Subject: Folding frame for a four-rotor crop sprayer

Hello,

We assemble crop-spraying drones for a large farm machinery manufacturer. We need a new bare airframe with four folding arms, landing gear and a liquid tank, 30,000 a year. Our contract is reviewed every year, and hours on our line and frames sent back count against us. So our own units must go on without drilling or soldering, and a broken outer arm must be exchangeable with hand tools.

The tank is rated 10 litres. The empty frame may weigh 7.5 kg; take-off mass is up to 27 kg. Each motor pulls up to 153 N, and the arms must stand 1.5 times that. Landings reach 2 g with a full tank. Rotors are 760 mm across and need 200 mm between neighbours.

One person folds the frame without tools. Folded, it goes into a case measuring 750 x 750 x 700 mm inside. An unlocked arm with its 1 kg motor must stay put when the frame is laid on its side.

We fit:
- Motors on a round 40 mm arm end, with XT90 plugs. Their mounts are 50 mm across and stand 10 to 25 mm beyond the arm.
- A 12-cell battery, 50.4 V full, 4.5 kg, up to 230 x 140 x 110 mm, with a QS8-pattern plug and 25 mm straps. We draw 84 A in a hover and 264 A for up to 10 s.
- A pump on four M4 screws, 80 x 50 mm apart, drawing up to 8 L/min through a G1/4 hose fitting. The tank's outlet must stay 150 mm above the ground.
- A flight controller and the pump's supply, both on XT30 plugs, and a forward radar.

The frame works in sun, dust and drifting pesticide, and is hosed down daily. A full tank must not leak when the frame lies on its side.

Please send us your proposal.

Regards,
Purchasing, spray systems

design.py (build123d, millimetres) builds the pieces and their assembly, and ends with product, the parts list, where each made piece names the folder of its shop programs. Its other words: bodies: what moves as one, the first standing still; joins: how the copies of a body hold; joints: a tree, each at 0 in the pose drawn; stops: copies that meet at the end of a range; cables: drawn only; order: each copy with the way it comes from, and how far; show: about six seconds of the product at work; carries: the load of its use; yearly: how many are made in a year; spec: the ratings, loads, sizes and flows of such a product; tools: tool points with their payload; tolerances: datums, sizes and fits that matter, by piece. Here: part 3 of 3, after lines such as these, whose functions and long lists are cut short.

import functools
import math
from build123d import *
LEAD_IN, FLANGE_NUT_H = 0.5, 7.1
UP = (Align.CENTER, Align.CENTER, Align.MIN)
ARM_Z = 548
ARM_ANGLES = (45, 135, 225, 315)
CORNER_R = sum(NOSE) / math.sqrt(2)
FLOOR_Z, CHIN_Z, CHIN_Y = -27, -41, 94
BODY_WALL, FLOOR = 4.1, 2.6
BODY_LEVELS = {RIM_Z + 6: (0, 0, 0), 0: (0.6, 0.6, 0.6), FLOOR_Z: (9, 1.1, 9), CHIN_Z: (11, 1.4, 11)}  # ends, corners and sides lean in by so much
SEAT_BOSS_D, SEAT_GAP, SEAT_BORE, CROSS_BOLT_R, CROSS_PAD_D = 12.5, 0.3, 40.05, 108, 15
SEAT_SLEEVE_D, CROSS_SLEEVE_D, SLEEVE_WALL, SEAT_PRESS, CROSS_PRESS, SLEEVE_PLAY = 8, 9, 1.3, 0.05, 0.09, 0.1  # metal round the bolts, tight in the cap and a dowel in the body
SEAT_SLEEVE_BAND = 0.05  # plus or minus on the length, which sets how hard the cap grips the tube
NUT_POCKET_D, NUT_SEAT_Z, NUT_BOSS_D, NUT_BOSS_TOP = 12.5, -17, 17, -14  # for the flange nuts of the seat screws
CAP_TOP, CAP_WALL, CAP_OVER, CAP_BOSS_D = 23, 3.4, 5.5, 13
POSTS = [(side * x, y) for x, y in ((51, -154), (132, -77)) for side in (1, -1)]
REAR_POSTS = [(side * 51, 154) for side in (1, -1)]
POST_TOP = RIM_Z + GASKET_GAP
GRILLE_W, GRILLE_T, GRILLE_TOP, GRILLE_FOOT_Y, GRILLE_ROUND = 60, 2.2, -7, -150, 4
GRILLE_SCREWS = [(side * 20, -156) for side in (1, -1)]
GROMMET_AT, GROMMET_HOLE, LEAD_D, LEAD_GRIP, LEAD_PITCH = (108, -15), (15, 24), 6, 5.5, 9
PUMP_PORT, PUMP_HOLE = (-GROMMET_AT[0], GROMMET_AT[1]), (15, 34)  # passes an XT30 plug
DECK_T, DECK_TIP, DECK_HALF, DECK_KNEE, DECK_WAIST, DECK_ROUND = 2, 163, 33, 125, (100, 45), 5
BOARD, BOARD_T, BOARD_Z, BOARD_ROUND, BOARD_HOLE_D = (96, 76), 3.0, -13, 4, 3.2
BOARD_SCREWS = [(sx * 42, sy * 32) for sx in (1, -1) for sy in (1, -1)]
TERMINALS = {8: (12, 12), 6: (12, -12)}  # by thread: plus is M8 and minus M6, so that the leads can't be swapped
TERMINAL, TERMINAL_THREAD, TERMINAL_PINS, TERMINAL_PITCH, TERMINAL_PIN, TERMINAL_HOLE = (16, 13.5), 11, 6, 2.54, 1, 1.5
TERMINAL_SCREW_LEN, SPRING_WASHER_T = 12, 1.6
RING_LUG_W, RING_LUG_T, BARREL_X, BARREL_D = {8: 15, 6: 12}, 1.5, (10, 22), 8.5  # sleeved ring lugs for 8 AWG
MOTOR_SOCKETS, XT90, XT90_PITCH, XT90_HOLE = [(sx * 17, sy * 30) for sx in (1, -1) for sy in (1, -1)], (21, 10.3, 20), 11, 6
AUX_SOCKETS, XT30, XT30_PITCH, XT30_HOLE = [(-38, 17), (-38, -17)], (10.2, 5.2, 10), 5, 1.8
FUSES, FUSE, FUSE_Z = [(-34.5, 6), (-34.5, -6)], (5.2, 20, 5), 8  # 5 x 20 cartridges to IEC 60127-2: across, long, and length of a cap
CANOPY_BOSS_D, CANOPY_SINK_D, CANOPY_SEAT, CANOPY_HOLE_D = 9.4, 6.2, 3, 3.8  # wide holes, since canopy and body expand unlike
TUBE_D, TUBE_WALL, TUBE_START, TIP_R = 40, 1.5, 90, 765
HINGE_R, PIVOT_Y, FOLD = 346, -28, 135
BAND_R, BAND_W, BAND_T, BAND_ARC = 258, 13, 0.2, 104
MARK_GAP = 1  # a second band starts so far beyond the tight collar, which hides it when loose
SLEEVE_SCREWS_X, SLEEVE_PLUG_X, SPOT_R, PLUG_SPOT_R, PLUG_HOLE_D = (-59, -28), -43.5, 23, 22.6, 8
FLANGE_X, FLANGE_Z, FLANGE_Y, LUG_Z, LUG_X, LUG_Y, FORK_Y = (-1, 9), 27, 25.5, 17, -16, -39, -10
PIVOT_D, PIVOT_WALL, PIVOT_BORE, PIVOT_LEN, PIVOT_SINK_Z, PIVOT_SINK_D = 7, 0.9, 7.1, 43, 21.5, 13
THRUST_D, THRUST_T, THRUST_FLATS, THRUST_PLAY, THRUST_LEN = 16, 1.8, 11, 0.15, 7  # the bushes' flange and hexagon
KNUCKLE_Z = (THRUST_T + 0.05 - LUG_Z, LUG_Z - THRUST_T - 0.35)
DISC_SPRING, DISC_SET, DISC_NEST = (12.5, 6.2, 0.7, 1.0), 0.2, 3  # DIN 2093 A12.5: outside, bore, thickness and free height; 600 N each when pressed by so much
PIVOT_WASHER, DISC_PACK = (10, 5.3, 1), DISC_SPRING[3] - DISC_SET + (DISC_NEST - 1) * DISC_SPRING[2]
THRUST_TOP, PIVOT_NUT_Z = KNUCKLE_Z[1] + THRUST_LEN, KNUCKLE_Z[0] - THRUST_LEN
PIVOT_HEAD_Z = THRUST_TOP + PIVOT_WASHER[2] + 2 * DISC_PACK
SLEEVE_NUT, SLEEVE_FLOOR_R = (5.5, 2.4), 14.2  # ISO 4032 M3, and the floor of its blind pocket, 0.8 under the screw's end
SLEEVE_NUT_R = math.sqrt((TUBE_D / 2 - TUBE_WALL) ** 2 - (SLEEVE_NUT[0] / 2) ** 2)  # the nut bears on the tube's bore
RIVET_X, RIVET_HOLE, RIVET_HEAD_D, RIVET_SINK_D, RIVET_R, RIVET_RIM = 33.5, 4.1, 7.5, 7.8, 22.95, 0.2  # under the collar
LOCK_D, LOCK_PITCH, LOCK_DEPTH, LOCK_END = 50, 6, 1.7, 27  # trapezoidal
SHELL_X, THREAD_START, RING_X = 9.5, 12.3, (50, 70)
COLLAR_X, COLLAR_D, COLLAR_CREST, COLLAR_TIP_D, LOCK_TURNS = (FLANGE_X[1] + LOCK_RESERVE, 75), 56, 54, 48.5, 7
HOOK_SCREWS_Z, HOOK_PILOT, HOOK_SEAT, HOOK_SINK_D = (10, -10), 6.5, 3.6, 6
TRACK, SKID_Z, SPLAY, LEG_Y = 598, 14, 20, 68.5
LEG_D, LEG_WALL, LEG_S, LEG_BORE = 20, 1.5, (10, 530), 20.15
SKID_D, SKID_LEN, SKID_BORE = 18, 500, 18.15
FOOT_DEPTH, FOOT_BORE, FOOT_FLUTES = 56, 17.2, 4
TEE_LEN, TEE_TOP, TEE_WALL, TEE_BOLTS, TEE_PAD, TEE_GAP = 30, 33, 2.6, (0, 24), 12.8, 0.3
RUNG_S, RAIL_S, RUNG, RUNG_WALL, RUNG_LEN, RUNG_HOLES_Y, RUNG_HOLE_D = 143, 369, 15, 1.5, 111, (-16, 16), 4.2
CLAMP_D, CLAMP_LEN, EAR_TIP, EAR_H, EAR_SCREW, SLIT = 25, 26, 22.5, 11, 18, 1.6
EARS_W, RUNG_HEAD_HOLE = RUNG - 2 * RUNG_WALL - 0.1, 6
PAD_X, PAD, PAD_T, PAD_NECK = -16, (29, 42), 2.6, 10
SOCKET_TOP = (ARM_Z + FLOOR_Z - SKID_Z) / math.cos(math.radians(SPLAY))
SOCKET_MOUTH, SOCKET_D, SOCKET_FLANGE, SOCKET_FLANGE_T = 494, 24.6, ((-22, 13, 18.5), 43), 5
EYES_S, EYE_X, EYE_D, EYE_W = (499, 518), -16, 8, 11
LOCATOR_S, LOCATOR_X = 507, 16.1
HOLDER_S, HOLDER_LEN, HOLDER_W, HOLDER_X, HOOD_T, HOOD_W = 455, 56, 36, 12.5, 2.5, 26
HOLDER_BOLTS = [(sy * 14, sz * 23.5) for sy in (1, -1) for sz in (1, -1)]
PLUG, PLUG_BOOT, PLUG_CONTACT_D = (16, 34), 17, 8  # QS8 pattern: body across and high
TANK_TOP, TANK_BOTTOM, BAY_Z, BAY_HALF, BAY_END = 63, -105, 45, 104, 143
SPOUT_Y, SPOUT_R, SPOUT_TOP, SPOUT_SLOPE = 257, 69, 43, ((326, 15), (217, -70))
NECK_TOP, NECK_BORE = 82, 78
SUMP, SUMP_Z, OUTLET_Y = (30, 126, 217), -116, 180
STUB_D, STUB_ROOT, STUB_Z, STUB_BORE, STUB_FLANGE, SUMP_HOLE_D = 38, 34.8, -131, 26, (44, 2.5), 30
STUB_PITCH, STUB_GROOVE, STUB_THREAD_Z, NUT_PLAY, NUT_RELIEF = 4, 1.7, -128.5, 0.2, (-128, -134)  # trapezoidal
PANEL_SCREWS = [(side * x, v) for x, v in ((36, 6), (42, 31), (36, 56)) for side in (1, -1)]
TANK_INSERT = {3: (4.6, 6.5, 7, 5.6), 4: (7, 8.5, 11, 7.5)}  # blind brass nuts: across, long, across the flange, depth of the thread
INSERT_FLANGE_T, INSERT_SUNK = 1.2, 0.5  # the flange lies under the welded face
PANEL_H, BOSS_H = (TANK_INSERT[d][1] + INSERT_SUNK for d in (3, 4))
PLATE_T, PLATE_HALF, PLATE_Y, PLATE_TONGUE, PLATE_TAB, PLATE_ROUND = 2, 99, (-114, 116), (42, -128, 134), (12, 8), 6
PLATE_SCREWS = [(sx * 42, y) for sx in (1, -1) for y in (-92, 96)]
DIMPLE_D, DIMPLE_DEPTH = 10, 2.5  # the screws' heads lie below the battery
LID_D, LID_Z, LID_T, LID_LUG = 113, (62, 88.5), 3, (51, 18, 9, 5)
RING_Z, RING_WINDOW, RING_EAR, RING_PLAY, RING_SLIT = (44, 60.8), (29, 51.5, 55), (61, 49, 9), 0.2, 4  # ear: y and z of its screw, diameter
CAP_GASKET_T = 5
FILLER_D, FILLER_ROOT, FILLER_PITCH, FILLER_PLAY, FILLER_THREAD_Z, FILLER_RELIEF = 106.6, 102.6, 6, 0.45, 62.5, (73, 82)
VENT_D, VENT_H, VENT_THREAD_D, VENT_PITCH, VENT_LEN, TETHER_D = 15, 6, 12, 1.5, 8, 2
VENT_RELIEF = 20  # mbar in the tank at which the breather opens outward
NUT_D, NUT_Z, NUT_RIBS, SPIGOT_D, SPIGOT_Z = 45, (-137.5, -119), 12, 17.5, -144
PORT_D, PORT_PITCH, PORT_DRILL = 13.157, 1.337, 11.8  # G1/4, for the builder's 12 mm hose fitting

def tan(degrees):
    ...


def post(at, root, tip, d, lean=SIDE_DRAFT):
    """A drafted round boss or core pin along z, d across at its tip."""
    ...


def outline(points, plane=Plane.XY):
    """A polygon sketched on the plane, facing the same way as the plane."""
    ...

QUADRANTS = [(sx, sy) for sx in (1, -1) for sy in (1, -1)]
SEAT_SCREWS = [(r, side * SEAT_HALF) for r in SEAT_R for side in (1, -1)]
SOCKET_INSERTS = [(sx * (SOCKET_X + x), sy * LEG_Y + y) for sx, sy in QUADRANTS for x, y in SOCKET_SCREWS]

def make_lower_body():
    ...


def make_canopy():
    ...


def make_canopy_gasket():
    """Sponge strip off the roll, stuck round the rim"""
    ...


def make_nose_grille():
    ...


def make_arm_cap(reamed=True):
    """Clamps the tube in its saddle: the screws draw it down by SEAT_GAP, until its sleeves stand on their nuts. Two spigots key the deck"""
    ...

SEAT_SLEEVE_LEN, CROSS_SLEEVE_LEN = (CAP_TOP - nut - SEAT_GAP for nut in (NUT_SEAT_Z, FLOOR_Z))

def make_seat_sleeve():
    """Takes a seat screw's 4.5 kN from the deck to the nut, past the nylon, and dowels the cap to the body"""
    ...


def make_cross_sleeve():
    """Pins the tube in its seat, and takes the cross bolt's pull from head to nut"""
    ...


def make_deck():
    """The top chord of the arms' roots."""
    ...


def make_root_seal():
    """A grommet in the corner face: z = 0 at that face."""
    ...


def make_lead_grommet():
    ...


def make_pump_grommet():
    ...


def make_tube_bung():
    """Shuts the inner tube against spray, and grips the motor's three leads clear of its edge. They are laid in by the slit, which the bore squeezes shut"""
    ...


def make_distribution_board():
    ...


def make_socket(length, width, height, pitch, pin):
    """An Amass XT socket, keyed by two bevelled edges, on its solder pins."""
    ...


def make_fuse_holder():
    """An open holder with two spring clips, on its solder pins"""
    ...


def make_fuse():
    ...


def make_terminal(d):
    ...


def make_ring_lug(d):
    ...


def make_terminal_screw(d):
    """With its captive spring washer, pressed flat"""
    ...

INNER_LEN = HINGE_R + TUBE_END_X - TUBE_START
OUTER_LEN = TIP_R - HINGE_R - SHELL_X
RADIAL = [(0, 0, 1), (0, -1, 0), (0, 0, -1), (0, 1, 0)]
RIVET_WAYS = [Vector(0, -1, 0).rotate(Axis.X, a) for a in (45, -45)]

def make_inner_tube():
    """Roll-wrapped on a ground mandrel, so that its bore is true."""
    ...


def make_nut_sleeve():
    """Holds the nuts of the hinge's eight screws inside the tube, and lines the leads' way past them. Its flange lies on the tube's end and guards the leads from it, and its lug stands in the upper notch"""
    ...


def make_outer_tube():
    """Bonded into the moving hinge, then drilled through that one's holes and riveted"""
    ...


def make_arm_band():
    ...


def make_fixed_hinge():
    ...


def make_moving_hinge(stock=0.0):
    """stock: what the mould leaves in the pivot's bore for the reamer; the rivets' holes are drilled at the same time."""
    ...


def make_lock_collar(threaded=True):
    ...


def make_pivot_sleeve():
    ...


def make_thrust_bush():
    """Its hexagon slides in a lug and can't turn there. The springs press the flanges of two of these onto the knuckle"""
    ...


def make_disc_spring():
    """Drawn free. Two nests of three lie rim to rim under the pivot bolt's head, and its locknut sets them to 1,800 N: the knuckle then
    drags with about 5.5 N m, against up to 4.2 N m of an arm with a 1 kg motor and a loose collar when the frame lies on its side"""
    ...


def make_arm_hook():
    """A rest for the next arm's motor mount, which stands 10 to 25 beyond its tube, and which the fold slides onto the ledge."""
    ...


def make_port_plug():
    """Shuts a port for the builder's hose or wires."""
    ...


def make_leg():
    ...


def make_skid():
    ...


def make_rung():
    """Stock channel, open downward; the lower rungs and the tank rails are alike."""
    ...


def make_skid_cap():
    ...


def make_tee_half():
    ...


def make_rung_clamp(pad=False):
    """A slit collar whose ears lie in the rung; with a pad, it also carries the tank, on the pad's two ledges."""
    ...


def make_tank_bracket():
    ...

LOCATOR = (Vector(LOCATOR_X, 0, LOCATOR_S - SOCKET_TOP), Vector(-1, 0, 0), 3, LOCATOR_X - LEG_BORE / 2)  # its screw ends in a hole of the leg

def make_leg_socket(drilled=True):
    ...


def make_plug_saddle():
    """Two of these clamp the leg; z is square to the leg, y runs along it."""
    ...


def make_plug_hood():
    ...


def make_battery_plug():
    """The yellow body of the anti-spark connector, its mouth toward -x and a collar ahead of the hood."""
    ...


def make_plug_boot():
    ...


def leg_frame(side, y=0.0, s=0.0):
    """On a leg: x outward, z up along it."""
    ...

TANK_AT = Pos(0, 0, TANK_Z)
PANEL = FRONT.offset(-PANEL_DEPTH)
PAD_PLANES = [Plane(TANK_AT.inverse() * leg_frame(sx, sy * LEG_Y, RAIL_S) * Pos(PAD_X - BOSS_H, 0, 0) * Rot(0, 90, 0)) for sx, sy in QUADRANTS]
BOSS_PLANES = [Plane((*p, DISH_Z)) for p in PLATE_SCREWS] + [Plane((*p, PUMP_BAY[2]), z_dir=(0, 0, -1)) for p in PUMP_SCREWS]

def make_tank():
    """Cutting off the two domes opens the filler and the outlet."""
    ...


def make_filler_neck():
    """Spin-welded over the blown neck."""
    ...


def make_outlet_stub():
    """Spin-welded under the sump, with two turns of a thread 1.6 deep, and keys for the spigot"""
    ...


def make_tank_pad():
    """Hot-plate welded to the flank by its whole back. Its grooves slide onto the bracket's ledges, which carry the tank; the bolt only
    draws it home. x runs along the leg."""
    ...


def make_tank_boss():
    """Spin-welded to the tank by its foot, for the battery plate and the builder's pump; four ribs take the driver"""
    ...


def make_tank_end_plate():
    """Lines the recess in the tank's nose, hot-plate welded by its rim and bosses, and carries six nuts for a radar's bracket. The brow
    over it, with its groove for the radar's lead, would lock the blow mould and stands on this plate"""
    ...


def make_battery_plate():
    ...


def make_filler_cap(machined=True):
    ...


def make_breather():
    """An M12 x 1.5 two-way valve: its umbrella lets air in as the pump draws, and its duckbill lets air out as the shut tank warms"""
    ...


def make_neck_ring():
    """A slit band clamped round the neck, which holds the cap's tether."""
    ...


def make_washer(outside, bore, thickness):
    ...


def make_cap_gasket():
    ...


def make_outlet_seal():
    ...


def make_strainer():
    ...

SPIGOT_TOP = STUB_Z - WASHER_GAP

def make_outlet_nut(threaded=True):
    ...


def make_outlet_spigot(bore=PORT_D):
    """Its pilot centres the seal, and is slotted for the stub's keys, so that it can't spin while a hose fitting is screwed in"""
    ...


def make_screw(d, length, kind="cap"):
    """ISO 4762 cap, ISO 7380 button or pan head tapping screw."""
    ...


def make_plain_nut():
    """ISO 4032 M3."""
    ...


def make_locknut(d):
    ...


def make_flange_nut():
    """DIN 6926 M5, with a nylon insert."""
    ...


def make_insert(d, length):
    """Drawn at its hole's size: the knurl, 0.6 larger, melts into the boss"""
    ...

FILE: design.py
def make_tank_insert(d):
    """Its flange shuts the thread's end, so that no screw can reach the tank. Drawn at its hole's size, without the knurl"""
    across, length, flange, thread = TANK_INSERT[d]
    with BuildPart() as insert:
        add(post((0, 0), -length, 0, across))
        with Locations((0, 0, -length)):
            Cylinder(flange / 2, INSERT_FLANGE_T, align=UP)
        Hole(d / 2, thread)
    return insert.part


def make_blind_rivet():
    """Countersunk, as set through the hinge's shell and the tube."""
    r, head, grip = RIVET_HOLE / 2, RIVET_HEAD_D / 2, RIVET_R - TUBE_D / 2 + TUBE_WALL
    with BuildPart() as rivet:
        shank = [(head, 0), (head, -RIVET_RIM), (r, -RIVET_RIM - (head - r) * tan(30)), (r, -grip - 0.1)]
        revolve(outline([(1, 0), *shank, (r + 0.8, -grip - 0.3), (r + 0.8, -grip - 1.8), (r, -grip - 3), (0, -grip - 3), (0, -2), (1, -2)], Plane.XZ), Axis.Z)
    return rivet.part


# ---------------------------------------------------------------- where the copies go


def facing(at, way):
    """A place whose z points that way."""
    return Location(Plane(at, z_dir=way))


BODY_AT = Pos(0, 0, ARM_Z)
ARMS = [BODY_AT * Rot(0, 0, a) for a in ARM_ANGLES]
HINGES = [arm * Pos(HINGE_R, 0, 0) for arm in ARMS]
FLIP, X_TO_Z = Rot(180, 0, 0), Rot(0, 90, 0)
LEGS = [(sx, sy * LEG_Y) for sx, sy in QUADRANTS]
HOLDER = leg_frame(1, -LEG_Y, HOLDER_S) * Location(Plane((0, 0, 0), x_dir=(0, 1, 0), z_dir=(1, 0, 0)))
SPOUT, OUTLET = TANK_AT * Pos(0, SPOUT_Y, 0), TANK_AT * Pos(0, OUTLET_Y, 0)
SOCKETS = [leg_frame(side, y, SOCKET_TOP) for side, y in LEGS]
BOARD_AT = BODY_AT * Pos(0, 0, BOARD_Z)
PLUS_AT, MINUS_AT = (BOARD_AT * Pos(*p, BOARD_T) for p in TERMINALS.values())
ON_TERMINAL, ON_LUG = Pos(0, 0, TERMINAL[1]), Pos(0, 0, TERMINAL[1] + RING_LUG_T)
HOOK_X = sum(FLANGE_X) / 2
PIVOTS = [at * Pos(0, PIVOT_Y, 0) for at in HINGES]
ROUND_SLEEVES = [at * Pos(x, 0, 0) * Rot(90 * k, 0, 0) for at in HINGES for k in range(4) for x in SLEEVE_SCREWS_X]
END_PLATE_AT = TANK_AT * Location(PANEL)
PADS_AT, BOSSES_AT = ([TANK_AT * Location(plane) for plane in planes] for planes in (PAD_PLANES, BOSS_PLANES))


def clamps(s):
    """Collars on the four legs, each with its ears toward the other leg of its pair."""
    return [leg_frame(side, y, s) * Rot(180 * (side * y > 0), 0, 0) for side, y in LEGS]


def ear_bolts(x):
    return [leg_frame(side, y - math.copysign(EAR_SCREW, y), s) * facing((x, 0, 0), (x, 0, 0)) for side, y in LEGS for s in (RUNG_S, RAIL_S)]


def tee_bolts(x):
    return [leg_frame(side, y, s) * facing((x, 0, 0), (x, 0, 0)) for side, y in LEGS for s in TEE_BOLTS]


def eye_bolts(y):
    """Two in each leg socket, and one in the neck ring."""
    return [at * facing((EYE_X, y, s - SOCKET_TOP), (0, y, 0)) for at in SOCKETS for s in EYES_S] + [SPOUT * facing((y, *RING_EAR[:2]), (y, 0, 0))]


AT = {
    "Lower body": [BODY_AT], "Canopy": [BODY_AT], "Canopy gasket": [BODY_AT], "Nose grille": [BODY_AT],
    "Arm cap": ARMS,
    "Seat sleeve": [arm * Pos(*p, CAP_TOP) * X_TO_Z for arm in ARMS for p in SEAT_SCREWS],
    "Cross sleeve": [arm * Pos(CROSS_BOLT_R, 0, CAP_TOP) * X_TO_Z for arm in ARMS],
    "Deck": [ARMS[0] * Pos(0, 0, CAP_TOP)],
    "Root seal": [arm * Pos(CORNER_R - BODY_LEVELS[0][1], 0, 0) * X_TO_Z for arm in ARMS],
    "Lead grommet": [BODY_AT * Pos(*GROMMET_AT, FLOOR_Z) * Rot(0, 0, a) for a in (0, 180)],
    "Pump grommet": [BODY_AT * Pos(*PUMP_PORT, FLOOR_Z) * Rot(0, 0, a) for a in (0, 180)],
    "Tube bung": [arm * Pos(TUBE_START, 0, 0) for arm in ARMS],
    "Distribution board": [BOARD_AT],
    "Motor socket": [BOARD_AT * Pos(*p, BOARD_T) for p in MOTOR_SOCKETS],
    "Auxiliary socket": [BOARD_AT * Pos(*p, BOARD_T) * Rot(0, 0, 180) for p in AUX_SOCKETS],
    "Fuse holder": [BOARD_AT * Pos(*p, BOARD_T) for p in FUSES],
    "Pump fuse": [BOARD_AT * Pos(*FUSES[0], BOARD_T + FUSE_Z)], "Avionics fuse": [BOARD_AT * Pos(*FUSES[1], BOARD_T + FUSE_Z)],
    "Terminal": [PLUS_AT], "Ring lug": [PLUS_AT * ON_TERMINAL], "Terminal screw": [PLUS_AT * ON_LUG],
    "Return terminal": [MINUS_AT], "Return lug": [MINUS_AT * ON_TERMINAL], "Return screw": [MINUS_AT * ON_LUG],
    "Inner tube": [arm * Pos(TUBE_START, 0, 0) for arm in ARMS],
    "Outer tube": [at * Pos(SHELL_X, 0, 0) for at in HINGES],
    "Arm band": [arm * Pos(BAND_R, 0, 0) for arm in ARMS] + [at * Pos(COLLAR_X[1] + MARK_GAP + BAND_W / 2, 0, 0) for at in HINGES],
    "Nut sleeve": HINGES, "Fixed hinge": HINGES, "Moving hinge": HINGES, "Lock collar": HINGES,
    "Thrust bush": [at * Pos(0, 0, z) * Rot(a, 0, 0) for at in PIVOTS for z, a in ((KNUCKLE_Z[1], 0), (KNUCKLE_Z[0], 180))],
    "Pivot washer": [at * Pos(0, 0, THRUST_TOP) for at in PIVOTS],
    "Disc spring": [at * Pos(0, 0, PIVOT_HEAD_Z - DISC_PACK) * Rot(a, 0, 0) * Pos(0, 0, k * DISC_SPRING[2])
                    for at in PIVOTS for a, nest in ((0, reversed(range(DISC_NEST))), (180, range(DISC_NEST))) for k in nest],
    "Tube rivet": [at * facing(Vector(RIVET_X, 0, 0) + way * RIVET_R, way) for at in HINGES for way in RIVET_WAYS],
    "Pivot sleeve": [at * Pos(0, 0, PIVOT_LEN / 2) * X_TO_Z for at in PIVOTS],
    "Arm hook": [at * Pos(HOOK_X, 0, 0) for at in HINGES],
    "Port plug": [at * facing(Vector(SLEEVE_PLUG_X, 0, 0) + Vector(way) * PLUG_SPOT_R, way) for at in HINGES for way in RADIAL[::2]],
    "Leg": [leg_frame(side, y, LEG_S[0]) * Location(Plane((0, 0, 0), x_dir=(0, 0, 1), z_dir=(1, 0, 0))) for side, y in LEGS],
    "Skid": [leg_frame(side) * Location(Plane((0, -SKID_LEN / 2, 0), x_dir=(0, 1, 0), z_dir=(1, 0, 0))) for side in (1, -1)],
    "Skid cap": [facing((sx * TRACK / 2, sy * (SKID_LEN / 2 - FOOT_DEPTH), SKID_Z), (0, sy, 0)) for sx, sy in QUADRANTS],
    "Tee half": [leg_frame(side, y) * Rot(0, 0, a) for side, y in LEGS for a in (0, 180)],
    "Rung": [leg_frame(side, 0, s + RUNG / 2) for side in (1, -1) for s in (RUNG_S, RAIL_S)],

    "Rung clamp": clamps(RUNG_S), "Tank bracket": clamps(RAIL_S), "Leg socket": SOCKETS,
    "Plug saddle": [HOLDER, HOLDER * FLIP],
    "Plug hood": [HOLDER * Pos(0, 0, HOLDER_X)], "Battery plug": [HOLDER * Pos(0, 0, HOLDER_X)], "Plug boot": [HOLDER * Pos(0, 0, HOLDER_X)],
    "Tank": [TANK_AT],
    "Tank end plate": [END_PLATE_AT], "Tank pad": PADS_AT, "Tank boss": BOSSES_AT,
    "Battery plate": [TANK_AT * Pos(0, 0, BAY_Z)],
    "Filler neck": [SPOUT], "Filler cap": [SPOUT], "Neck ring": [SPOUT],
    "Cap gasket": [SPOUT * Pos(0, 0, LID_Z[1] - LID_T - CAP_GASKET_T)],
    "Breather": [SPOUT * Pos(0, 0, LID_Z[1])],
    "Strainer": [SPOUT * Pos(0, 0, NECK_TOP)],
    "Outlet stub": [OUTLET], "Outlet nut": [OUTLET], "Outlet spigot": [OUTLET],
    "Outlet seal": [OUTLET * Pos(0, 0, SPIGOT_TOP)],
    "Seat screw": [arm * Pos(*p, CAP_TOP + DECK_T) for arm in ARMS for p in SEAT_SCREWS],
    "Seat nut": [arm * Pos(*p, NUT_SEAT_Z) * FLIP for arm in ARMS for p in SEAT_SCREWS],
    "Cross bolt": [arm * Pos(CROSS_BOLT_R, 0, CAP_TOP) for arm in ARMS],
    "Cross bolt nut": [arm * Pos(CROSS_BOLT_R, 0, FLOOR_Z) * FLIP for arm in ARMS],
    "Socket screw": [BODY_AT * Pos(*p, FLOOR_Z - SOCKET_FLANGE_T) * FLIP for p in SOCKET_INSERTS],
    "Socket insert": [BODY_AT * Pos(*p, FLOOR_Z) * FLIP for p in SOCKET_INSERTS],
    "Shell screw": [BODY_AT * Pos(*p, POST_TOP + CANOPY_SEAT) for p in POSTS] + [BODY_AT * Pos(*p, POST_TOP - 3) * FLIP for p in REAR_POSTS] + [BOARD_AT * Pos(*p, BOARD_T) for p in BOARD_SCREWS],
    "Shell insert": [BODY_AT * Pos(*p, POST_TOP) for p in POSTS] + [BODY_AT * Pos(*p, POST_TOP) * FLIP for p in REAR_POSTS] + [BOARD_AT * Pos(*p) for p in BOARD_SCREWS],
    "Tapping screw": [at * facing((HOOK_X, FLANGE_Y + HOOK_SEAT, z), (0, 1, 0)) for at in HINGES for z in HOOK_SCREWS_Z] + [BODY_AT * Pos(*p, CHIN_Z - GRILLE_T) * FLIP for p in GRILLE_SCREWS],
    "Sleeve screw": [at * Pos(0, 0, SPOT_R) for at in ROUND_SLEEVES],
    "Sleeve nut": [at * Pos(0, 0, SLEEVE_NUT_R - SLEEVE_NUT[1]) for at in ROUND_SLEEVES],
    "Locating screw": [at * facing((LOCATOR_X, 0, LOCATOR_S - SOCKET_TOP), (1, 0, 0)) for at in SOCKETS],
    "Pivot bolt": [at * Pos(0, 0, PIVOT_HEAD_Z) for at in PIVOTS],
    "Pivot nut": [at * Pos(0, 0, PIVOT_NUT_Z) * FLIP for at in PIVOTS],
    "Eye screw": eye_bolts(EYE_W / 2), "Eye nut": eye_bolts(-EYE_W / 2),
    "Rung screw": ear_bolts(EARS_W / 2), "Rung nut": ear_bolts(-RUNG / 2),
    "Tee bolt": tee_bolts(TEE_PAD), "Tee nut": tee_bolts(-TEE_PAD),
    "Holder bolt": [HOLDER * Pos(*p, HOLDER_X + HOOD_T) for p in HOLDER_BOLTS],
    "Holder nut": [HOLDER * Pos(*p, -HOLDER_X) * FLIP for p in HOLDER_BOLTS],
    "Tank bolt": [leg_frame(side, y, RAIL_S) * facing((CLAMP_D / 2, 0, 0), (1, 0, 0)) for side, y in LEGS],
    "Plate screw": [TANK_AT * Pos(*p, BAY_Z - DIMPLE_DEPTH + PLATE_T) for p in PLATE_SCREWS],
    "End plate screw": [END_PLATE_AT * Pos(*p, PANEL_H) for p in PANEL_SCREWS],
    "Tank insert M3": [END_PLATE_AT * Pos(*p, PANEL_H) for p in PANEL_SCREWS],
    "Tank insert M4": [at * Pos(0, 0, BOSS_H) for at in PADS_AT + BOSSES_AT],
}


def placed(name, piece):
    return [at * piece for at in AT[name]]


if __name__ == "__main__":
    assembly = Compound(children=[
        *placed("Lower body", make_lower_body()),  # Lower body
        *placed("Canopy", make_canopy()),  # Canopy
        *placed("Canopy gasket", make_canopy_gasket()),  # Canopy gasket
        *placed("Nose grille", make_nose_grille()),  # Nose grille
        *placed("Arm cap", make_arm_cap()),  # Arm cap
        *placed("Seat sleeve", make_seat_sleeve()),  # Seat sleeve
        *placed("Cross sleeve", make_cross_sleeve()),  # Cross sleeve
        *placed("Deck", make_deck()),  # Deck
        *placed("Root seal", make_root_seal()),  # Root seal
        *placed("Lead grommet", make_lead_grommet()),  # Lead grommet
        *placed("Pump grommet", make_pump_grommet()),  # Pump grommet
        *placed("Tube bung", make_tube_bung()),  # Tube bung
        *placed("Distribution board", make_distribution_board()),  # Distribution board
        *placed("Motor socket", make_socket(*XT90, XT90_PITCH, XT90_HOLE)),  # Motor socket
        *placed("Auxiliary socket", make_socket(*XT30, XT30_PITCH, XT30_HOLE)),  # Auxiliary socket
        *placed("Fuse holder", make_fuse_holder()),  # Fuse holder
        *placed("Pump fuse", make_fuse()),  # Pump fuse
        *placed("Avionics fuse", make_fuse()),  # Avionics fuse
        *placed("Terminal", make_terminal(8)),  # Terminal
        *placed("Ring lug", make_ring_lug(8)),  # Ring lug
        *placed("Terminal screw", make_terminal_screw(8)),  # Terminal screw
        *placed("Return terminal", make_terminal(6)),  # Return terminal
        *placed("Return lug", make_ring_lug(6)),  # Return lug
        *placed("Return screw", make_terminal_screw(6)),  # Return screw
        *placed("Nut sleeve", make_nut_sleeve()),  # Nut sleeve
        *placed("Inner tube", make_inner_tube()),  # Inner tube
        *placed("Outer tube", make_outer_tube()),  # Outer tube
        *placed("Arm band", make_arm_band()),  # Arm band
        *placed("Fixed hinge", make_fixed_hinge()),  # Fixed hinge
        *placed("Moving hinge", make_moving_hinge()),  # Moving hinge
        *placed("Lock collar", make_lock_collar()),  # Lock collar
        *placed("Pivot sleeve", make_pivot_sleeve()),  # Pivot sleeve
        *placed("Thrust bush", make_thrust_bush()),  # Thrust bush
        *placed("Arm hook", make_arm_hook()),  # Arm hook
        *placed("Port plug", make_port_plug()),  # Port plug
        *placed("Leg", make_leg()),  # Leg
        *placed("Skid", make_skid()),  # Skid
        *placed("Skid cap", make_skid_cap()),  # Skid cap
        *placed("Tee half", make_tee_half()),  # Tee half
        *placed("Rung", make_rung()),  # Rung
        *placed("Rung clamp", make_rung_clamp()),  # Rung clamp
        *placed("Tank bracket", make_tank_bracket()),  # Tank bracket
        *placed("Leg socket", make_leg_socket()),  # Leg socket
        *placed("Plug saddle", make_plug_saddle()),  # Plug saddle
        *placed("Plug hood", make_plug_hood()),  # Plug hood
        *placed("Battery plug", make_battery_plug()),  # Battery plug
        *placed("Plug boot", make_plug_boot()),  # Plug boot
        *placed("Tank", make_tank()),  # Tank
        *placed("Filler neck", make_filler_neck()),  # Filler neck
        *placed("Outlet stub", make_outlet_stub()),  # Outlet stub
        *placed("Tank end plate", make_tank_end_plate()),  # Tank end plate
        *placed("Tank pad", make_tank_pad()),  # Tank pad
        *placed("Tank boss", make_tank_boss()),  # Tank boss
        *placed("Battery plate", make_battery_plate()),  # Battery plate
        *placed("Filler cap", make_filler_cap()),  # Filler cap
        *placed("Neck ring", make_neck_ring()),  # Neck ring
        *placed("Cap gasket", make_cap_gasket()),  # Cap gasket
        *placed("Breather", make_breather()),  # Breather
        *placed("Strainer", make_strainer()),  # Strainer
        *placed("Outlet nut", make_outlet_nut()),  # Outlet nut
        *placed("Outlet spigot", make_outlet_spigot()),  # Outlet spigot
        *placed("Outlet seal", make_outlet_seal()),  # Outlet seal
        *placed("Seat screw", make_screw(5, 50)),  # Seat screw
        *placed("Seat nut", make_flange_nut()),  # Seat nut
        *placed("Cross bolt", make_screw(6, 60)),  # Cross bolt
        *placed("Cross bolt nut", make_locknut(6)),  # Cross bolt nut
        *placed("Socket screw", make_screw(4, 10)),  # Socket screw
        *placed("Socket insert", make_insert(4, 6)),  # Socket insert
        *placed("Shell screw", make_screw(3, 8)),  # Shell screw
        *placed("Shell insert", make_insert(3, 5)),  # Shell insert
        *placed("Tapping screw", make_screw(2.9, 9.5, "tapping")),  # Tapping screw
        *placed("Sleeve screw", make_screw(3, 8, "button")),  # Sleeve screw
        *placed("Sleeve nut", make_plain_nut()),  # Sleeve nut
        *placed("Tube rivet", make_blind_rivet()),  # Tube rivet
        *placed("Locating screw", make_screw(3, 8, "button")),  # Locating screw
        *placed("Disc spring", make_disc_spring()),  # Disc spring
        *placed("Pivot washer", make_washer(*PIVOT_WASHER)),  # Pivot washer
        *placed("Pivot bolt", make_screw(5, 60)),  # Pivot bolt
        *placed("Pivot nut", make_flange_nut()),  # Pivot nut
        *placed("Eye screw", make_screw(3, 16)),  # Eye screw
        *placed("Eye nut", make_locknut(3)),  # Eye nut
        *placed("Rung screw", make_screw(3, 20, "button")),  # Rung screw
        *placed("Rung nut", make_locknut(3)),  # Rung nut
        *placed("Tee bolt", make_screw(3, 30, "button")),  # Tee bolt
        *placed("Tee nut", make_locknut(3)),  # Tee nut
        *placed("Holder bolt", make_screw(3, 35)),  # Holder bolt
        *placed("Holder nut", make_locknut(3)),  # Holder nut
        *placed("Tank bolt", make_screw(4, 35, "button")),  # Tank bolt
        *placed("Plate screw", make_screw(4, 8, "button")),  # Plate screw
        *placed("End plate screw", make_screw(3, 5, "button")),  # End plate screw
        *placed("Tank insert M3", make_tank_insert(3)),  # Tank insert M3
        *placed("Tank insert M4", make_tank_insert(4)),  # Tank insert M4
    ])


# ---------------------------------------------------------------- product

NYLON, BLACK, ANODISED, CARBON, RUBBER = "PA6-GF30", "#1c1c1e plastic", "black anodised", "#262628 paint", "black rubber"
VENT_THREAD = {"d": VENT_THREAD_D, "pitch": VENT_PITCH, "from": [0, 0, 0], "to": [0, 0, -VENT_LEN]}


def thread(sizes, male, shift=(0, 0, 0)):
    return {**sizes, "male": male, "from": list(Vector(sizes["from"]) + shift), "to": list(Vector(sizes["to"]) + shift)}


def tapped(at, way, d, depth, pitch=0.5):
    return {"male": False, "d": d, "pitch": pitch, "from": list(at), "to": list(Vector(at) + Vector(way) * depth)}


def made(material, finish, **more):
    return {"material": material, "finish": finish, **more}


def tank_insert(d, pitch, grams):
    across, length, _, depth = TANK_INSERT[d]
    return {"bought": f"flanged blind brass heat-set insert M{d} x {length}, knurled, for a tapered hole of {across}", "material": "brass C360", "finish": "brass", "grams": grams,
            "threads": [tapped((0, 0, 0), (0, 0, -1), d, depth, pitch)]}


def fuse(amps):
    return {"bought": f"ceramic cartridge fuse 5 x 20, T {amps} A, breaks 1500 A at 150 V DC", "material": "ceramic", "finish": "white plastic", "grams": 1}


def carbon_tube(length):
    grams = round(math.pi * (TUBE_D - TUBE_WALL) * TUBE_WALL * length * 1.55 / 1000)
    return {"bought": f"roll-wrapped carbon fibre tube 40 x 37, {length:g} long, cut and drilled by its maker", "material": "carbon fibre", "finish": CARBON, "grams": grams}


def pole(d, pitch):
    """Terminal, lug and screw of one pole."""
    screw = {"male": True, "d": d, "pitch": pitch, "from": [0, 0, 0], "to": [0, 0, SPRING_WASHER_T - TERMINAL_SCREW_LEN]}
    return [{"bought": f"36-pin board terminal M{d}, 350 A", "material": "brass C360", "finish": "tin", "grams": 26, "threads": [tapped((0, 0, TERMINAL[1]), (0, 0, -1), d, TERMINAL_THREAD, pitch)]},
            {"bought": f"sleeved crimp ring lug M{d} 8 AWG", "material": "copper", "finish": "tin", "grams": 5},
            {"bought": f"button screw M{d}x{TERMINAL_SCREW_LEN} with captive spring washer", "material": "stainless steel 304", "finish": "stainless steel", "grams": d, "threads": [screw]}]


MADE = {
    "Lower body": made(NYLON, "#29292b plastic"),
    "Canopy": made("ASA", "#e8262c plastic"),
    "Nose grille": made(NYLON, "#29292b plastic"),
    "Arm cap": made(NYLON, BLACK),
    "Seat sleeve": made("aluminium 6061-T6", "aluminium"),
    "Cross sleeve": made("stainless steel 304", "stainless steel"),
    "Deck": made("aluminium 5052-H32", ANODISED),
    "Root seal": made("rubber EPDM", RUBBER),
    "Lead grommet": made("rubber EPDM", RUBBER),
    "Pump grommet": made("rubber EPDM", RUBBER),
    "Tube bung": made("rubber EPDM", RUBBER),
    "Distribution board": made("FR4", "green plastic"),
    "Nut sleeve": made(NYLON, BLACK),
    "Arm band": made("PVC", "#f0d264 plastic", flexible=True),
    "Fixed hinge": made(NYLON, BLACK),
    "Moving hinge": made(NYLON, BLACK),
    "Lock collar": made(NYLON, "#29292b plastic"),
    "Pivot sleeve": made("stainless steel 420", "stainless steel"),
    "Thrust bush": made("sintered bronze", "bronze"),  # left dry, for its friction
    "Arm hook": made(NYLON, BLACK),
    "Port plug": made("rubber EPDM", RUBBER),
    "Leg": made("aluminium 6061-T6", ANODISED),
    "Skid": made("aluminium 6061-T6", ANODISED),
    "Skid cap": made("rubber EPDM", RUBBER),
    "Tee half": made(NYLON, BLACK),
    "Rung": made("aluminium 6063-T6", ANODISED),
    "Rung clamp": made(NYLON, BLACK),
    "Tank bracket": made(NYLON, BLACK),
    "Leg socket": made(NYLON, BLACK, threads=[tapped(*LOCATOR)]),
    "Plug saddle": made(NYLON, BLACK),
    "Plug hood": made(NYLON, BLACK),
    "Tank": made("HDPE", "#e4e4e4 plastic"),
    "Filler neck": made("HDPE", "#e4e4e4 plastic"),
    "Outlet stub": made("HDPE", "#e4e4e4 plastic"),
    "Tank end plate": made("HDPE", "#dedede plastic"),
    "Tank pad": made("HDPE", "#e4e4e4 plastic"),
    "Tank boss": made("HDPE", "#e4e4e4 plastic"),
    "Battery plate": made("aluminium 5052-H32", ANODISED),
    "Filler cap": made("PP", BLACK, threads=[thread(VENT_THREAD, False, (0, 0, LID_Z[1]))]),
    "Neck ring": made(NYLON, BLACK),
    "Cap gasket": made("foam", RUBBER),  # closed-cell EPDM sponge
    "Strainer": made("PP", "white plastic"),
    "Outlet nut": made("PP", BLACK),
    "Outlet spigot": made("PP", BLACK, threads=[tapped((0, 0, SPIGOT_Z), (0, 0, 1), PORT_D, SPIGOT_TOP - SPIGOT_Z, PORT_PITCH)]),
    "Outlet seal": made("rubber FKM", RUBBER),
}
STANDARD = {  # machine screws without a locknut also take medium threadlocker
    "Cross bolt": "ISO4762 M6x60", "Sleeve nut": "ISO4032 M3", "Pivot washer": "ISO7089 M5",
    "Cross bolt nut": "ISO7040 M6", "Seat screw": "ISO4762 M5x50", "Socket screw": "ISO4762 M4x10", "Shell screw": "ISO4762 M3x8", "Shell insert": "INSERT M3x5",
    "Tapping screw": "TAPPING 2.9x9.5", "Sleeve screw": "ISO7380 M3x8", "Locating screw": "ISO7380 M3x8",
    "Pivot bolt": "ISO4762 M5x60", "Eye screw": "ISO4762 M3x16", "Eye nut": "ISO10511 M3",
    "Rung screw": "ISO7380 M3x20", "Rung nut": "ISO10511 M3", "Tee bolt": "ISO7380 M3x30", "Tee nut": "ISO10511 M3",
    "Holder bolt": "ISO4762 M3x35", "Holder nut": "ISO10511 M3", "Tank bolt": "ISO7380 M4x35", "Plate screw": "ISO7380 M4x8", "End plate screw": "ISO7380 M3x5",
}
CONNECTOR = "QS8 anti-spark battery connector with cover, 8 mm contacts, 60 V 120 A, 300 A for 10 s"
FLANGE_NUT = {"bought": "flange locknut DIN 6926 M5", "material": "stainless steel 304", "finish": "stainless steel", "grams": 2, "threads": [tapped((0, 0, 0), (0, 0, 1), 5, FLANGE_NUT_H, 0.8)]}
DARK_SCREWS = ("Shell screw", "End plate screw")
UNITS = {
    "Inner tube": carbon_tube(INNER_LEN),
    "Outer tube": carbon_tube(OUTER_LEN),
    "Motor socket": {"bought": "XT90-F keyed socket 60 V 45 A, 90 A peak", "material": "PA6", "finish": "#f2b517 plastic", "grams": 7},
    "Auxiliary socket": {"bought": "XT30UPB-F keyed socket 60 V 15 A", "material": "PA6", "finish": "#f2b517 plastic", "grams": 1},
    "Fuse holder": {"bought": "open board fuse holder 5 x 20 with spring clips, 500 V 16 A", "material": "PBT-GF30 V0", "finish": BLACK, "grams": 2},
    "Pump fuse": fuse(6.3),
    "Avionics fuse": fuse(2),
    **dict(zip(("Terminal", "Ring lug", "Terminal screw"), pole(8, 1.25))),
    **dict(zip(("Return terminal", "Return lug", "Return screw"), pole(6, 1))),
    "Seat nut": FLANGE_NUT,
    "Pivot nut": FLANGE_NUT,
    "Socket insert": {"bought": "knurled brass heat-set insert M4 x 6, for a 5.6 hole", "material": "brass C360", "finish": "brass", "grams": 0.8, "threads": [tapped((0, 0, 0), (0, 0, -1), 4, 6, 0.7)]},
    "Tube rivet": {"bought": "countersunk blind rivet ISO 15984 4 x 10", "material": "stainless steel 304", "finish": "stainless steel", "grams": 1, "set": True},
    "Disc spring": {"bought": "disc spring DIN 2093 A12.5, 600 N at 0.2 mm", "material": "stainless spring steel 301", "finish": "stainless steel", "grams": 0.5, "flexible": True},
    "Battery plug": {"bought": CONNECTOR, "material": "PA6", "finish": "#d99a1c plastic", "grams": 20},
    "Plug boot": {"bought": CONNECTOR, "material": "PA6", "finish": BLACK, "grams": 5},
    "Canopy gasket": {"bought": "self-adhesive closed-cell EPDM sponge strip 2.5 x 2", "material": "foam", "finish": RUBBER, "grams": 1},
    "Breather": {"bought": f"two-way vent valve M12x1.5, 10 L/min in, opens outward at {VENT_RELIEF} mbar", "material": "PP", "finish": BLACK, "grams": 2, "threads": [thread(VENT_THREAD, True)]},
    "Tank insert M3": tank_insert(3, 0.5, 0.8),
    "Tank insert M4": tank_insert(4, 0.7, 2.6),
}


def share(name, k=0, of=1):
    """The numbers of the copies in the k-th of so many equal shares."""
    each = len(AT[name]) // of
    return range(k * each, (k + 1) * each)


def copy(name, i=0):
    return f"{name}-{i + 1}"


def point(at, local=(0, 0, 0)):
    return [round(v, 3) for v in (at * Pos(*local)).position]


def way(at, local=(0, 0, 1)):
    return [round(v, 5) + 0.0 for v in (at * Pos(*local)).position - at.position]


def put(name, numbers=None, local=(0, 0, 1), travel=20):
    """Steps for these copies, each coming along its own axis; those that come the same way share a step."""
    steps = {}
    for i in share(name) if numbers is None else numbers:
        steps.setdefault(tuple(way(AT[name][i], local)), []).append(copy(name, i))
    return [{"put": copies, "from": list(source), "travel": travel} for source, copies in steps.items()]


def first(name, i=0):
    return [{"put": [copy(name, i)]}]


def group(name, steps, source, travel, **more):
    return [{"group": name, "steps": steps}, {"put": [f"@{name}"], "from": source, "travel": travel, **more}]


def arm_steps(k):
    out, one = (1, 0, 0), [k]
    boom = first("Moving hinge", k) + put("Outer tube", one, out, 70) + put("Tube rivet", share("Tube rivet", k, 4)) + put("Arm band", [4 + k])
    springs = share("Disc spring", k, 4)
    pin = first("Pivot bolt", k) + [step for i in springs for step in put("Disc spring", [i], (0, 0, -1 if i in springs[:DISC_NEST] else 1), 70)]
    pin += put("Pivot washer", one, (0, 0, -1), 70) + put("Pivot sleeve", one, (1, 0, 0), 70)
    # the bushes go into their lugs from inside the fork
    bushes = [{"put": [copy("Thrust bush", i)], "path": [way(AT["Thrust bush"][i], (0, 0, -THRUST_LEN)), way(ARMS[k], (0, -30, 0))]} for i in share("Thrust bush", k, 4)]
    cap = first("Arm cap", k) + put("Seat sleeve", share("Seat sleeve", k, 4), out, 30) + put("Cross sleeve", one, out, 30)
    return group(f"arm {k + 1}", [
        *first("Inner tube", k), *group(f"nuts {k + 1}", first("Nut sleeve", k) + put("Sleeve nut", share("Sleeve nut", k, 4)), way(ARMS[k], out), 70),
        *put("Fixed hinge", one, out, 70), *put("Sleeve screw", share("Sleeve screw", k, 4)), *bushes,
        *put("Port plug", (2 * k, 2 * k + 1)), *put("Arm band", one),
        *group(f"boom {k + 1}", boom, way(ARMS[k], out), 70),
        *group(f"pivot {k + 1}", pin, [0, 0, 1], 70), *put("Pivot nut", one),
        {"put": [copy("Lock collar", k)], "path": [way(ARMS[k], (4 * LOCK_PITCH, 0, 0)), way(ARMS[k], (OUTER_LEN, 0, 0))], "lead": LOCK_PITCH, "at": point(HINGES[k])},
        *put("Arm hook", one, (0, 1, 0)), *put("Tapping screw", (2 * k, 2 * k + 1)),
    ], way(ARMS[k], out), 100) + group(f"arm cap {k + 1}", cap, [0, 0, 1], 70) + put("Cross bolt", one, travel=75) + put("Cross bolt nut", one) + put("Tube bung", one, (-1, 0, 0), 10)


def leg_steps(k):
    """The ladder of one side: the collars go onto the legs, then the rungs join their ears."""
    pair, rear, front = (2 * k, 2 * k + 1), 2 * k, 2 * k + 1
    frame = leg_frame(1 - 2 * k)
    up, down = way(frame), way(frame, (0, 0, -1))
    steps = first("Leg", rear)
    steps += [{"put": [copy("Rung clamp", rear)], "from": down, "travel": RUNG_S + 20}, {"put": [copy("Tank bracket", rear)], "from": up, "travel": 200}]
    other = first("Leg", front) + [{"put": [copy("Rung clamp", front)], "from": down, "travel": RUNG_S + 20}, {"put": [copy("Tank bracket", front)], "from": up, "travel": 200}]
    steps += put("Rung", pair) + group(f"front leg {k + 1}", other, [0, -1, 0], 30)
    steps += put("Rung screw", share("Rung screw", k, 2), travel=30) + put("Rung nut", share("Rung nut", k, 2))
    steps += put("Leg socket", pair, travel=50) + put("Locating screw", pair) + put("Eye screw", share("Eye screw", k, 2)) + put("Eye nut", share("Eye nut", k, 2))
    steps += put("Tee half", (4 * k, 4 * k + 2), (1, 0, 0)) + put("Skid", [k], (0, 0, -1), 30) + put("Tee half", (4 * k + 1, 4 * k + 3), (1, 0, 0))
    steps += put("Tee bolt", share("Tee bolt", k, 2), travel=40) + put("Tee nut", share("Tee nut", k, 2)) + put("Skid cap", pair, travel=70)
    return group(f"leg frame {k + 1}", steps, [0, 0, -1], 40)


def welded_on(name, i, nut, numbers):
    """Its nuts are melted in from the back, and then it is welded to the tank."""
    return group(f"{name.lower()} {i + 1}", first(name, i) + put(nut, numbers, (0, 0, -1)), way(AT[name][i]), 30)


ORDER = [
    *first("Lower body"), *put("Socket insert"), *put("Shell insert", (0, 1, 2, 3, 6, 7, 8, 9)),
    *put("Root seal"), *put("Nose grille", local=(0, -1, 0), travel=30), *put("Tapping screw", (8, 9)),
    *group("board", first("Distribution board") + put("Motor socket") + put("Auxiliary socket") + put("Fuse holder") + put("Terminal") + put("Return terminal"), [0, 0, 1], 70),
    *put("Shell screw", range(6, 10)), *put("Pump fuse"), *put("Avionics fuse"),
    *[step for k in range(4) for step in arm_steps(k)],
    *put("Deck", travel=30), *put("Seat screw", travel=60), *put("Seat nut", travel=30),
    *leg_steps(0), *leg_steps(1), *put("Socket screw"),
    *put("Plug saddle"), {"put": [copy("Battery plug"), copy("Plug boot")], "from": way(HOLDER), "travel": 30}, *put("Plug hood", travel=30),
    *put("Holder bolt", travel=45), *put("Holder nut"),
    # the harness comes ready-made: its lugs go up through the open port, and the grommet closes round the leads afterwards
    *put("Ring lug"), *put("Return lug"), *put("Terminal screw"), *put("Return screw"),
    *[step for name in ("Lead grommet", "Pump grommet") for half in (0, 1) for step in put(name, [half], (0, 0, -1))],
    *put("Canopy gasket", travel=40), *group("canopy", first("Canopy") + put("Shell insert", (4, 5)), [0, 0, 1], 60),
    *put("Shell screw", range(4), travel=35), *put("Shell screw", (4, 5), travel=70),
    {"group": "tank", "steps": [
        *first("Tank"), *put("Filler neck", travel=30), *put("Outlet stub", local=(0, 0, -1)),
        *[step for i in share("Tank pad") for step in welded_on("Tank pad", i, "Tank insert M4", [i])],
        *[step for i in share("Tank boss") for step in welded_on("Tank boss", i, "Tank insert M4", [len(PADS_AT) + i])],
        *welded_on("Tank end plate", 0, "Tank insert M3", None), *put("End plate screw"), *put("Battery plate", travel=30), *put("Plate screw"),
        *put("Outlet seal", local=(0, 0, -1)), *put("Outlet spigot", local=(0, 0, -1)), {**put("Outlet nut", local=(0, 0, -1), travel=30)[0], "lead": STUB_PITCH, "at": point(OUTLET)},
        *put("Neck ring", travel=45), *put("Eye screw", [8]), *put("Eye nut", [8]), *put("Strainer", travel=50),
        *group("cap", first("Filler cap") + put("Cap gasket", local=(0, 0, -1), travel=30) + put("Breather"), [0, 0, 1], 30, lead=FILLER_PITCH, at=point(SPOUT)),
    ]},
    # the tank is lifted in beside its brackets, and slid forward onto their ledges
    {"put": ["@tank"], "path": [[0, PAD[0] + 11, 0], [0, 0, -100]]},
    *put("Tank bolt", travel=50),
]


def pairs(name, other, how, per=1, numbers=None):
    """Joins of each copy to the copy of the other piece that so many of them share."""
    return [[copy(name, i), copy(other, i // per), how] for i in (share(name) if numbers is None else numbers)]


ALL = 99
JOINS = [
    *pairs("Socket insert", "Lower body", "press", ALL),
    *pairs("Shell insert", "Lower body", "press", ALL, (0, 1, 2, 3, 6, 7, 8, 9)), *pairs("Shell insert", "Canopy", "press", ALL, (4, 5)),
    *pairs("Motor socket", "Distribution board", "solder", ALL), *pairs("Auxiliary socket", "Distribution board", "solder", ALL),
    *pairs("Fuse holder", "Distribution board", "solder", ALL), [copy("Pump fuse"), copy("Fuse holder"), "snap"], [copy("Avionics fuse"), copy("Fuse holder", 1), "snap"],
    *pairs("Seat sleeve", "Arm cap", "press", 4), *pairs("Cross sleeve", "Arm cap", "press"), *pairs("Sleeve nut", "Nut sleeve", "press", 8),
    *pairs("Terminal", "Distribution board", "solder"), *pairs("Return terminal", "Distribution board", "solder"), [copy("Canopy gasket"), copy("Lower body"), "glue"],
    *pairs("Fixed hinge", "Inner tube", "glue"), *pairs("Outer tube", "Moving hinge", "glue"),
    *pairs("Tube rivet", "Moving hinge", "crimp", 2), *pairs("Tube rivet", "Outer tube", "crimp", 2),
    *pairs("Arm band", "Inner tube", "glue", 1, range(4)), *[[copy("Arm band", 4 + k), copy("Outer tube", k), "glue"] for k in range(4)], *pairs("Port plug", "Fixed hinge", "press", 2), *pairs("Tube bung", "Inner tube", "press"),
    *pairs("Leg socket", "Leg", "clamp"), *pairs("Rung clamp", "Leg", "clamp"), *pairs("Tank bracket", "Leg", "clamp"),
    *pairs("Leg", "Rung clamp", "snap"), *pairs("Leg", "Tank bracket", "snap"),  # their pips click in, before the screws draw them shut
    *pairs("Skid cap", "Skid", "press", 2), [copy("Plug saddle"), copy("Leg", 1), "clamp"], [copy("Plug saddle", 1), copy("Leg", 1), "clamp"],
    *pairs("Tank insert M3", "Tank end plate", "press", ALL), *pairs("Tank pad", "Tank insert M4", "press"),
    *[[copy("Tank insert M4", len(PADS_AT) + i), copy("Tank boss", i), "press"] for i in share("Tank boss")],
    *pairs("Tank pad", "Tank", "weld", ALL), *pairs("Tank boss", "Tank", "weld", ALL), *pairs("Tank end plate", "Tank", "weld"),
    *pairs("Filler neck", "Tank", "weld"), *pairs("Outlet stub", "Tank", "weld"), [copy("Neck ring"), copy("Tank"), "clamp"],
    [copy("Strainer"), copy("Filler neck"), "rests"], [copy("Cap gasket"), copy("Filler cap"), "press"],
]

UNLOCKED, CAP_OFF, NUT_OFF, TANK_BAR = 360 * LOCK_TURNS, 360 * 2.5, 360 * 3.5, 0.08
JOINTS = [{"name": "filler", "type": "screw", "on": "frame", "moves": "cap", "at": point(SPOUT, (0, 0, NECK_TOP)), "axis": [0, 0, 1], "pitch": FILLER_PITCH, "range": [0, CAP_OFF], "comes_out": True}]
JOINTS += [{"name": "outlet", "type": "screw", "on": "frame", "moves": "nut", "at": point(OUTLET, (0, 0, STUB_Z)), "axis": [0, 0, -1], "pitch": STUB_PITCH, "range": [0, NUT_OFF], "comes_out": True}]
BODIES, STOPS = {"frame": [copy("Lower body")], "cap": [copy("Filler cap"), copy("Cap gasket"), copy("Breather")], "nut": [copy("Outlet nut")]}, []
for k, at in enumerate(HINGES):
    n = k + 1
    BODIES[f"arm {n}"], BODIES[f"collar {n}"] = [copy("Moving hinge", k), copy("Outer tube", k), copy("Arm band", 4 + k), *(copy("Tube rivet", i) for i in share("Tube rivet", k, 4))], [copy("Lock collar", k)]
    # Straight, the collar locks the arm. Unlocked, the thrust bushes' friction holds it, with a 1 kg motor, at any tilt, and up to 1.3 g.
    # Three turns take the collar off its thread, and it slides the rest of the way along the tube, where it stays
    JOINTS += [
        {"name": f"fold {n}", "type": "hinge", "on": "frame", "moves": f"arm {n}", "at": point(at, (0, PIVOT_Y, 0)), "axis": [0, 0, -1], "range": [0, FOLD],
         "after": {f"lock {n}": UNLOCKED}, "holds_by": [copy("Thrust bush", 2 * k), copy("Moving hinge", k)]},
        {"name": f"lock {n}", "type": "screw", "on": f"arm {n}", "moves": f"collar {n}", "at": point(at), "axis": way(at, (1, 0, 0)), "pitch": LOCK_PITCH, "range": [0, UNLOCKED], "comes_out": True},
    ]
    STOPS += [{"joint": f"fold {n}", "at": 0, "between": [copy("Outer tube", k), copy("Fixed hinge", k)]},
              {"joint": f"fold {n}", "at": FOLD, "between": [copy("Moving hinge", k), copy("Fixed hinge", k)]}]

def lead(side, lug, finish):
    """From the plug up beside the leg, through the grommet, and over the well's rib into its lug."""
    plug, bend = HOLDER * Pos(0, side * LEAD_PITCH / 2, HOLDER_X + PLUG[0] / 2), 3.5 * LEAD_D
    x, y, floor = GROMMET_AT[0], GROMMET_AT[1] - side * LEAD_PITCH / 2, ARM_Z + FLOOR_Z
    run, end = y + LEG_Y, point(lug, (BARREL_X[1], 0, BARREL_D / 2 + 0.2))
    through = [(point(plug, (HOOD_W / 2, 0, 0)), [0, 1, 0]), (point(plug, (run - bend, 0, 0)), [0, 1, 0]), (point(plug, (run, bend, -4)), way(plug, (0, 0.94, -0.34))),
               ([x, y, floor - 2], [0, 0, 1]), ([x, y, floor + FLOOR + 2], [0, 0, 1]), ([x - bend, (4 * y + end[1]) / 5, floor + FLOOR + 2 + bend], [-1, (end[1] - y) / 60, 0.1]), (end, [-1, 0, 0])]
    return {"d": LEAD_D, "finish": finish, "through": [["frame", at, direction] for at, direction in through]}


def tether():
    """The cord ends in a loop that swivels under the breather's head"""
    top, (r, low, ear_d) = LID_Z[1] + VENT_H, RING_EAR
    through = [("frame", (0, r + ear_d / 2, low + 2), (0, 1, 0.5)), ("frame", (0, r + 13, RING_Z[1] + 11), (0, 0, 1)),
               ("frame", (0, r - 7, top - 3), (0, -1, 0.1)), ("frame", (0, 9, top + 8), (0, -1, 0)), ("cap", (0, 0, top), (0, 0, -1))]
    return {"d": TETHER_D, "finish": RUBBER, "through": [[body, point(SPOUT, at), list(direction)] for body, at, direction in through]}


def every(joint, value):
    return {f"{joint} {k + 1}": value for k in range(4)}


product = {
    "name": "Folding quadcopter crop sprayer frame",
    "yearly": 30000,
    "pieces": {
        **{name: {"folder": name.lower().replace(" ", "_"), **piece} for name, piece in MADE.items()},
        **{name: {"bought": size, "finish": "brass" if size.startswith("INSERT") else "blackened stainless steel" if name in DARK_SCREWS else "stainless steel"}
           for name, size in STANDARD.items()},
        **UNITS,
    },
    "bodies": BODIES,
    "joins": JOINS,
    "joints": JOINTS,
    "stops": STOPS,
    "tolerances": {"Seat sleeve": {"general": "ISO 2768-mK", "datums": [[0, 0, (SEAT_SLEEVE_D - SLEEVE_WALL) / 2]],
                                   "features": [{"at": [SEAT_SLEEVE_LEN, 0, (SEAT_SLEEVE_D - SLEEVE_WALL) / 2], "place": SEAT_SLEEVE_BAND}]}},
    # One rail: the builder's 12-cell pack, 44.4 V (50.4 V full): 84 A in a hover with the tank full, and 264 A for some seconds at full
    # thrust. It enters by the QS8 plug (120 A, 300 A for 10 s), which is the only isolator, and runs in two 8 AWG silicone leads (50 K
    # warmer after 10 s of full thrust) to the 350 A terminals J1 and J8 of the distribution board. J2 to J5 (XT90, 90 A peak) feed the
    # builder's motor units with up to 65 A each, through the bungs and the arms, unfused, as is usual in flight; J6 (XT30, 6.3 A fuse) feeds
    # the pump through its grommet in the floor, and J7 (XT30, 2 A fuse) the flight controller's power module. Both fuses lift out of their
    # holders, and break 1,500 A; a short at the socket draws about 1,250 A. The builder's flight controller on the deck reaches each motor
    # by the third way in its bung, and the pump, flow meter and radar by the three further ways in the pump's grommet.
    "cables": [lead(-1, PLUS_AT * ON_TERMINAL, "#b3202a plastic"), lead(1, MINUS_AT * ON_TERMINAL, RUBBER), tether()],
    "order": ORDER,
    "show": [
        {"move": {"filler": CAP_OFF}, "seconds": 0.8},
        {"move": {"filler": 0, **every("lock", UNLOCKED)}, "seconds": 1},
        {"move": every("fold", FOLD), "seconds": 1.7},
        {"move": every("fold", 0), "seconds": 1.7},
        {"move": every("lock", 0), "seconds": 0.8},
    ],
    "tools": [{"on": copy("Tank"), "at": point(TANK_AT, (0, 38, -40)), "payload_kg": 10}],
    # the tank is rated 10 litres, and takes 14 to the brim; the battery
    "carries": [{"on": [copy("Tank")], "newtons": 140}, {"on": [copy("Battery plate")], "newtons": 45}],
    "spec": {
        "size": [1110, 1110, 634], "grams": 6500, "volts": 50.4, "mates": [[copy("Outlet spigot"), "G1/4"]],
        # full thrust on an arm; slosh in the tank; the rotors' downwash on the vented body
        "loads": [{"on": copy("Outer tube"), "newtons": 153, "way": [0, 0, 1], "at": point(ARMS[0], (TIP_R - 35, 0, 0))},
                  *[{"in": copy(name), "bar": bar} for name, bar in (("Tank", TANK_BAR), ("Filler cap", TANK_BAR), ("Lower body", 0.003), ("Canopy", 0.003))]],
        # from the filler through the strainer's slots, and from the sump to the pump
        "flows": [{"of": "water", "bar": TANK_BAR, "in": start, "out": point(OUTLET, (0, 0, SPIGOT_Z + 2)), "bore": bore}
                  for start, bore in ((point(SPOUT, (0, 0, NECK_TOP - 5)), 1), (point(OUTLET, (0, 0, SUMP_Z + 20)), 10))],
    },
}
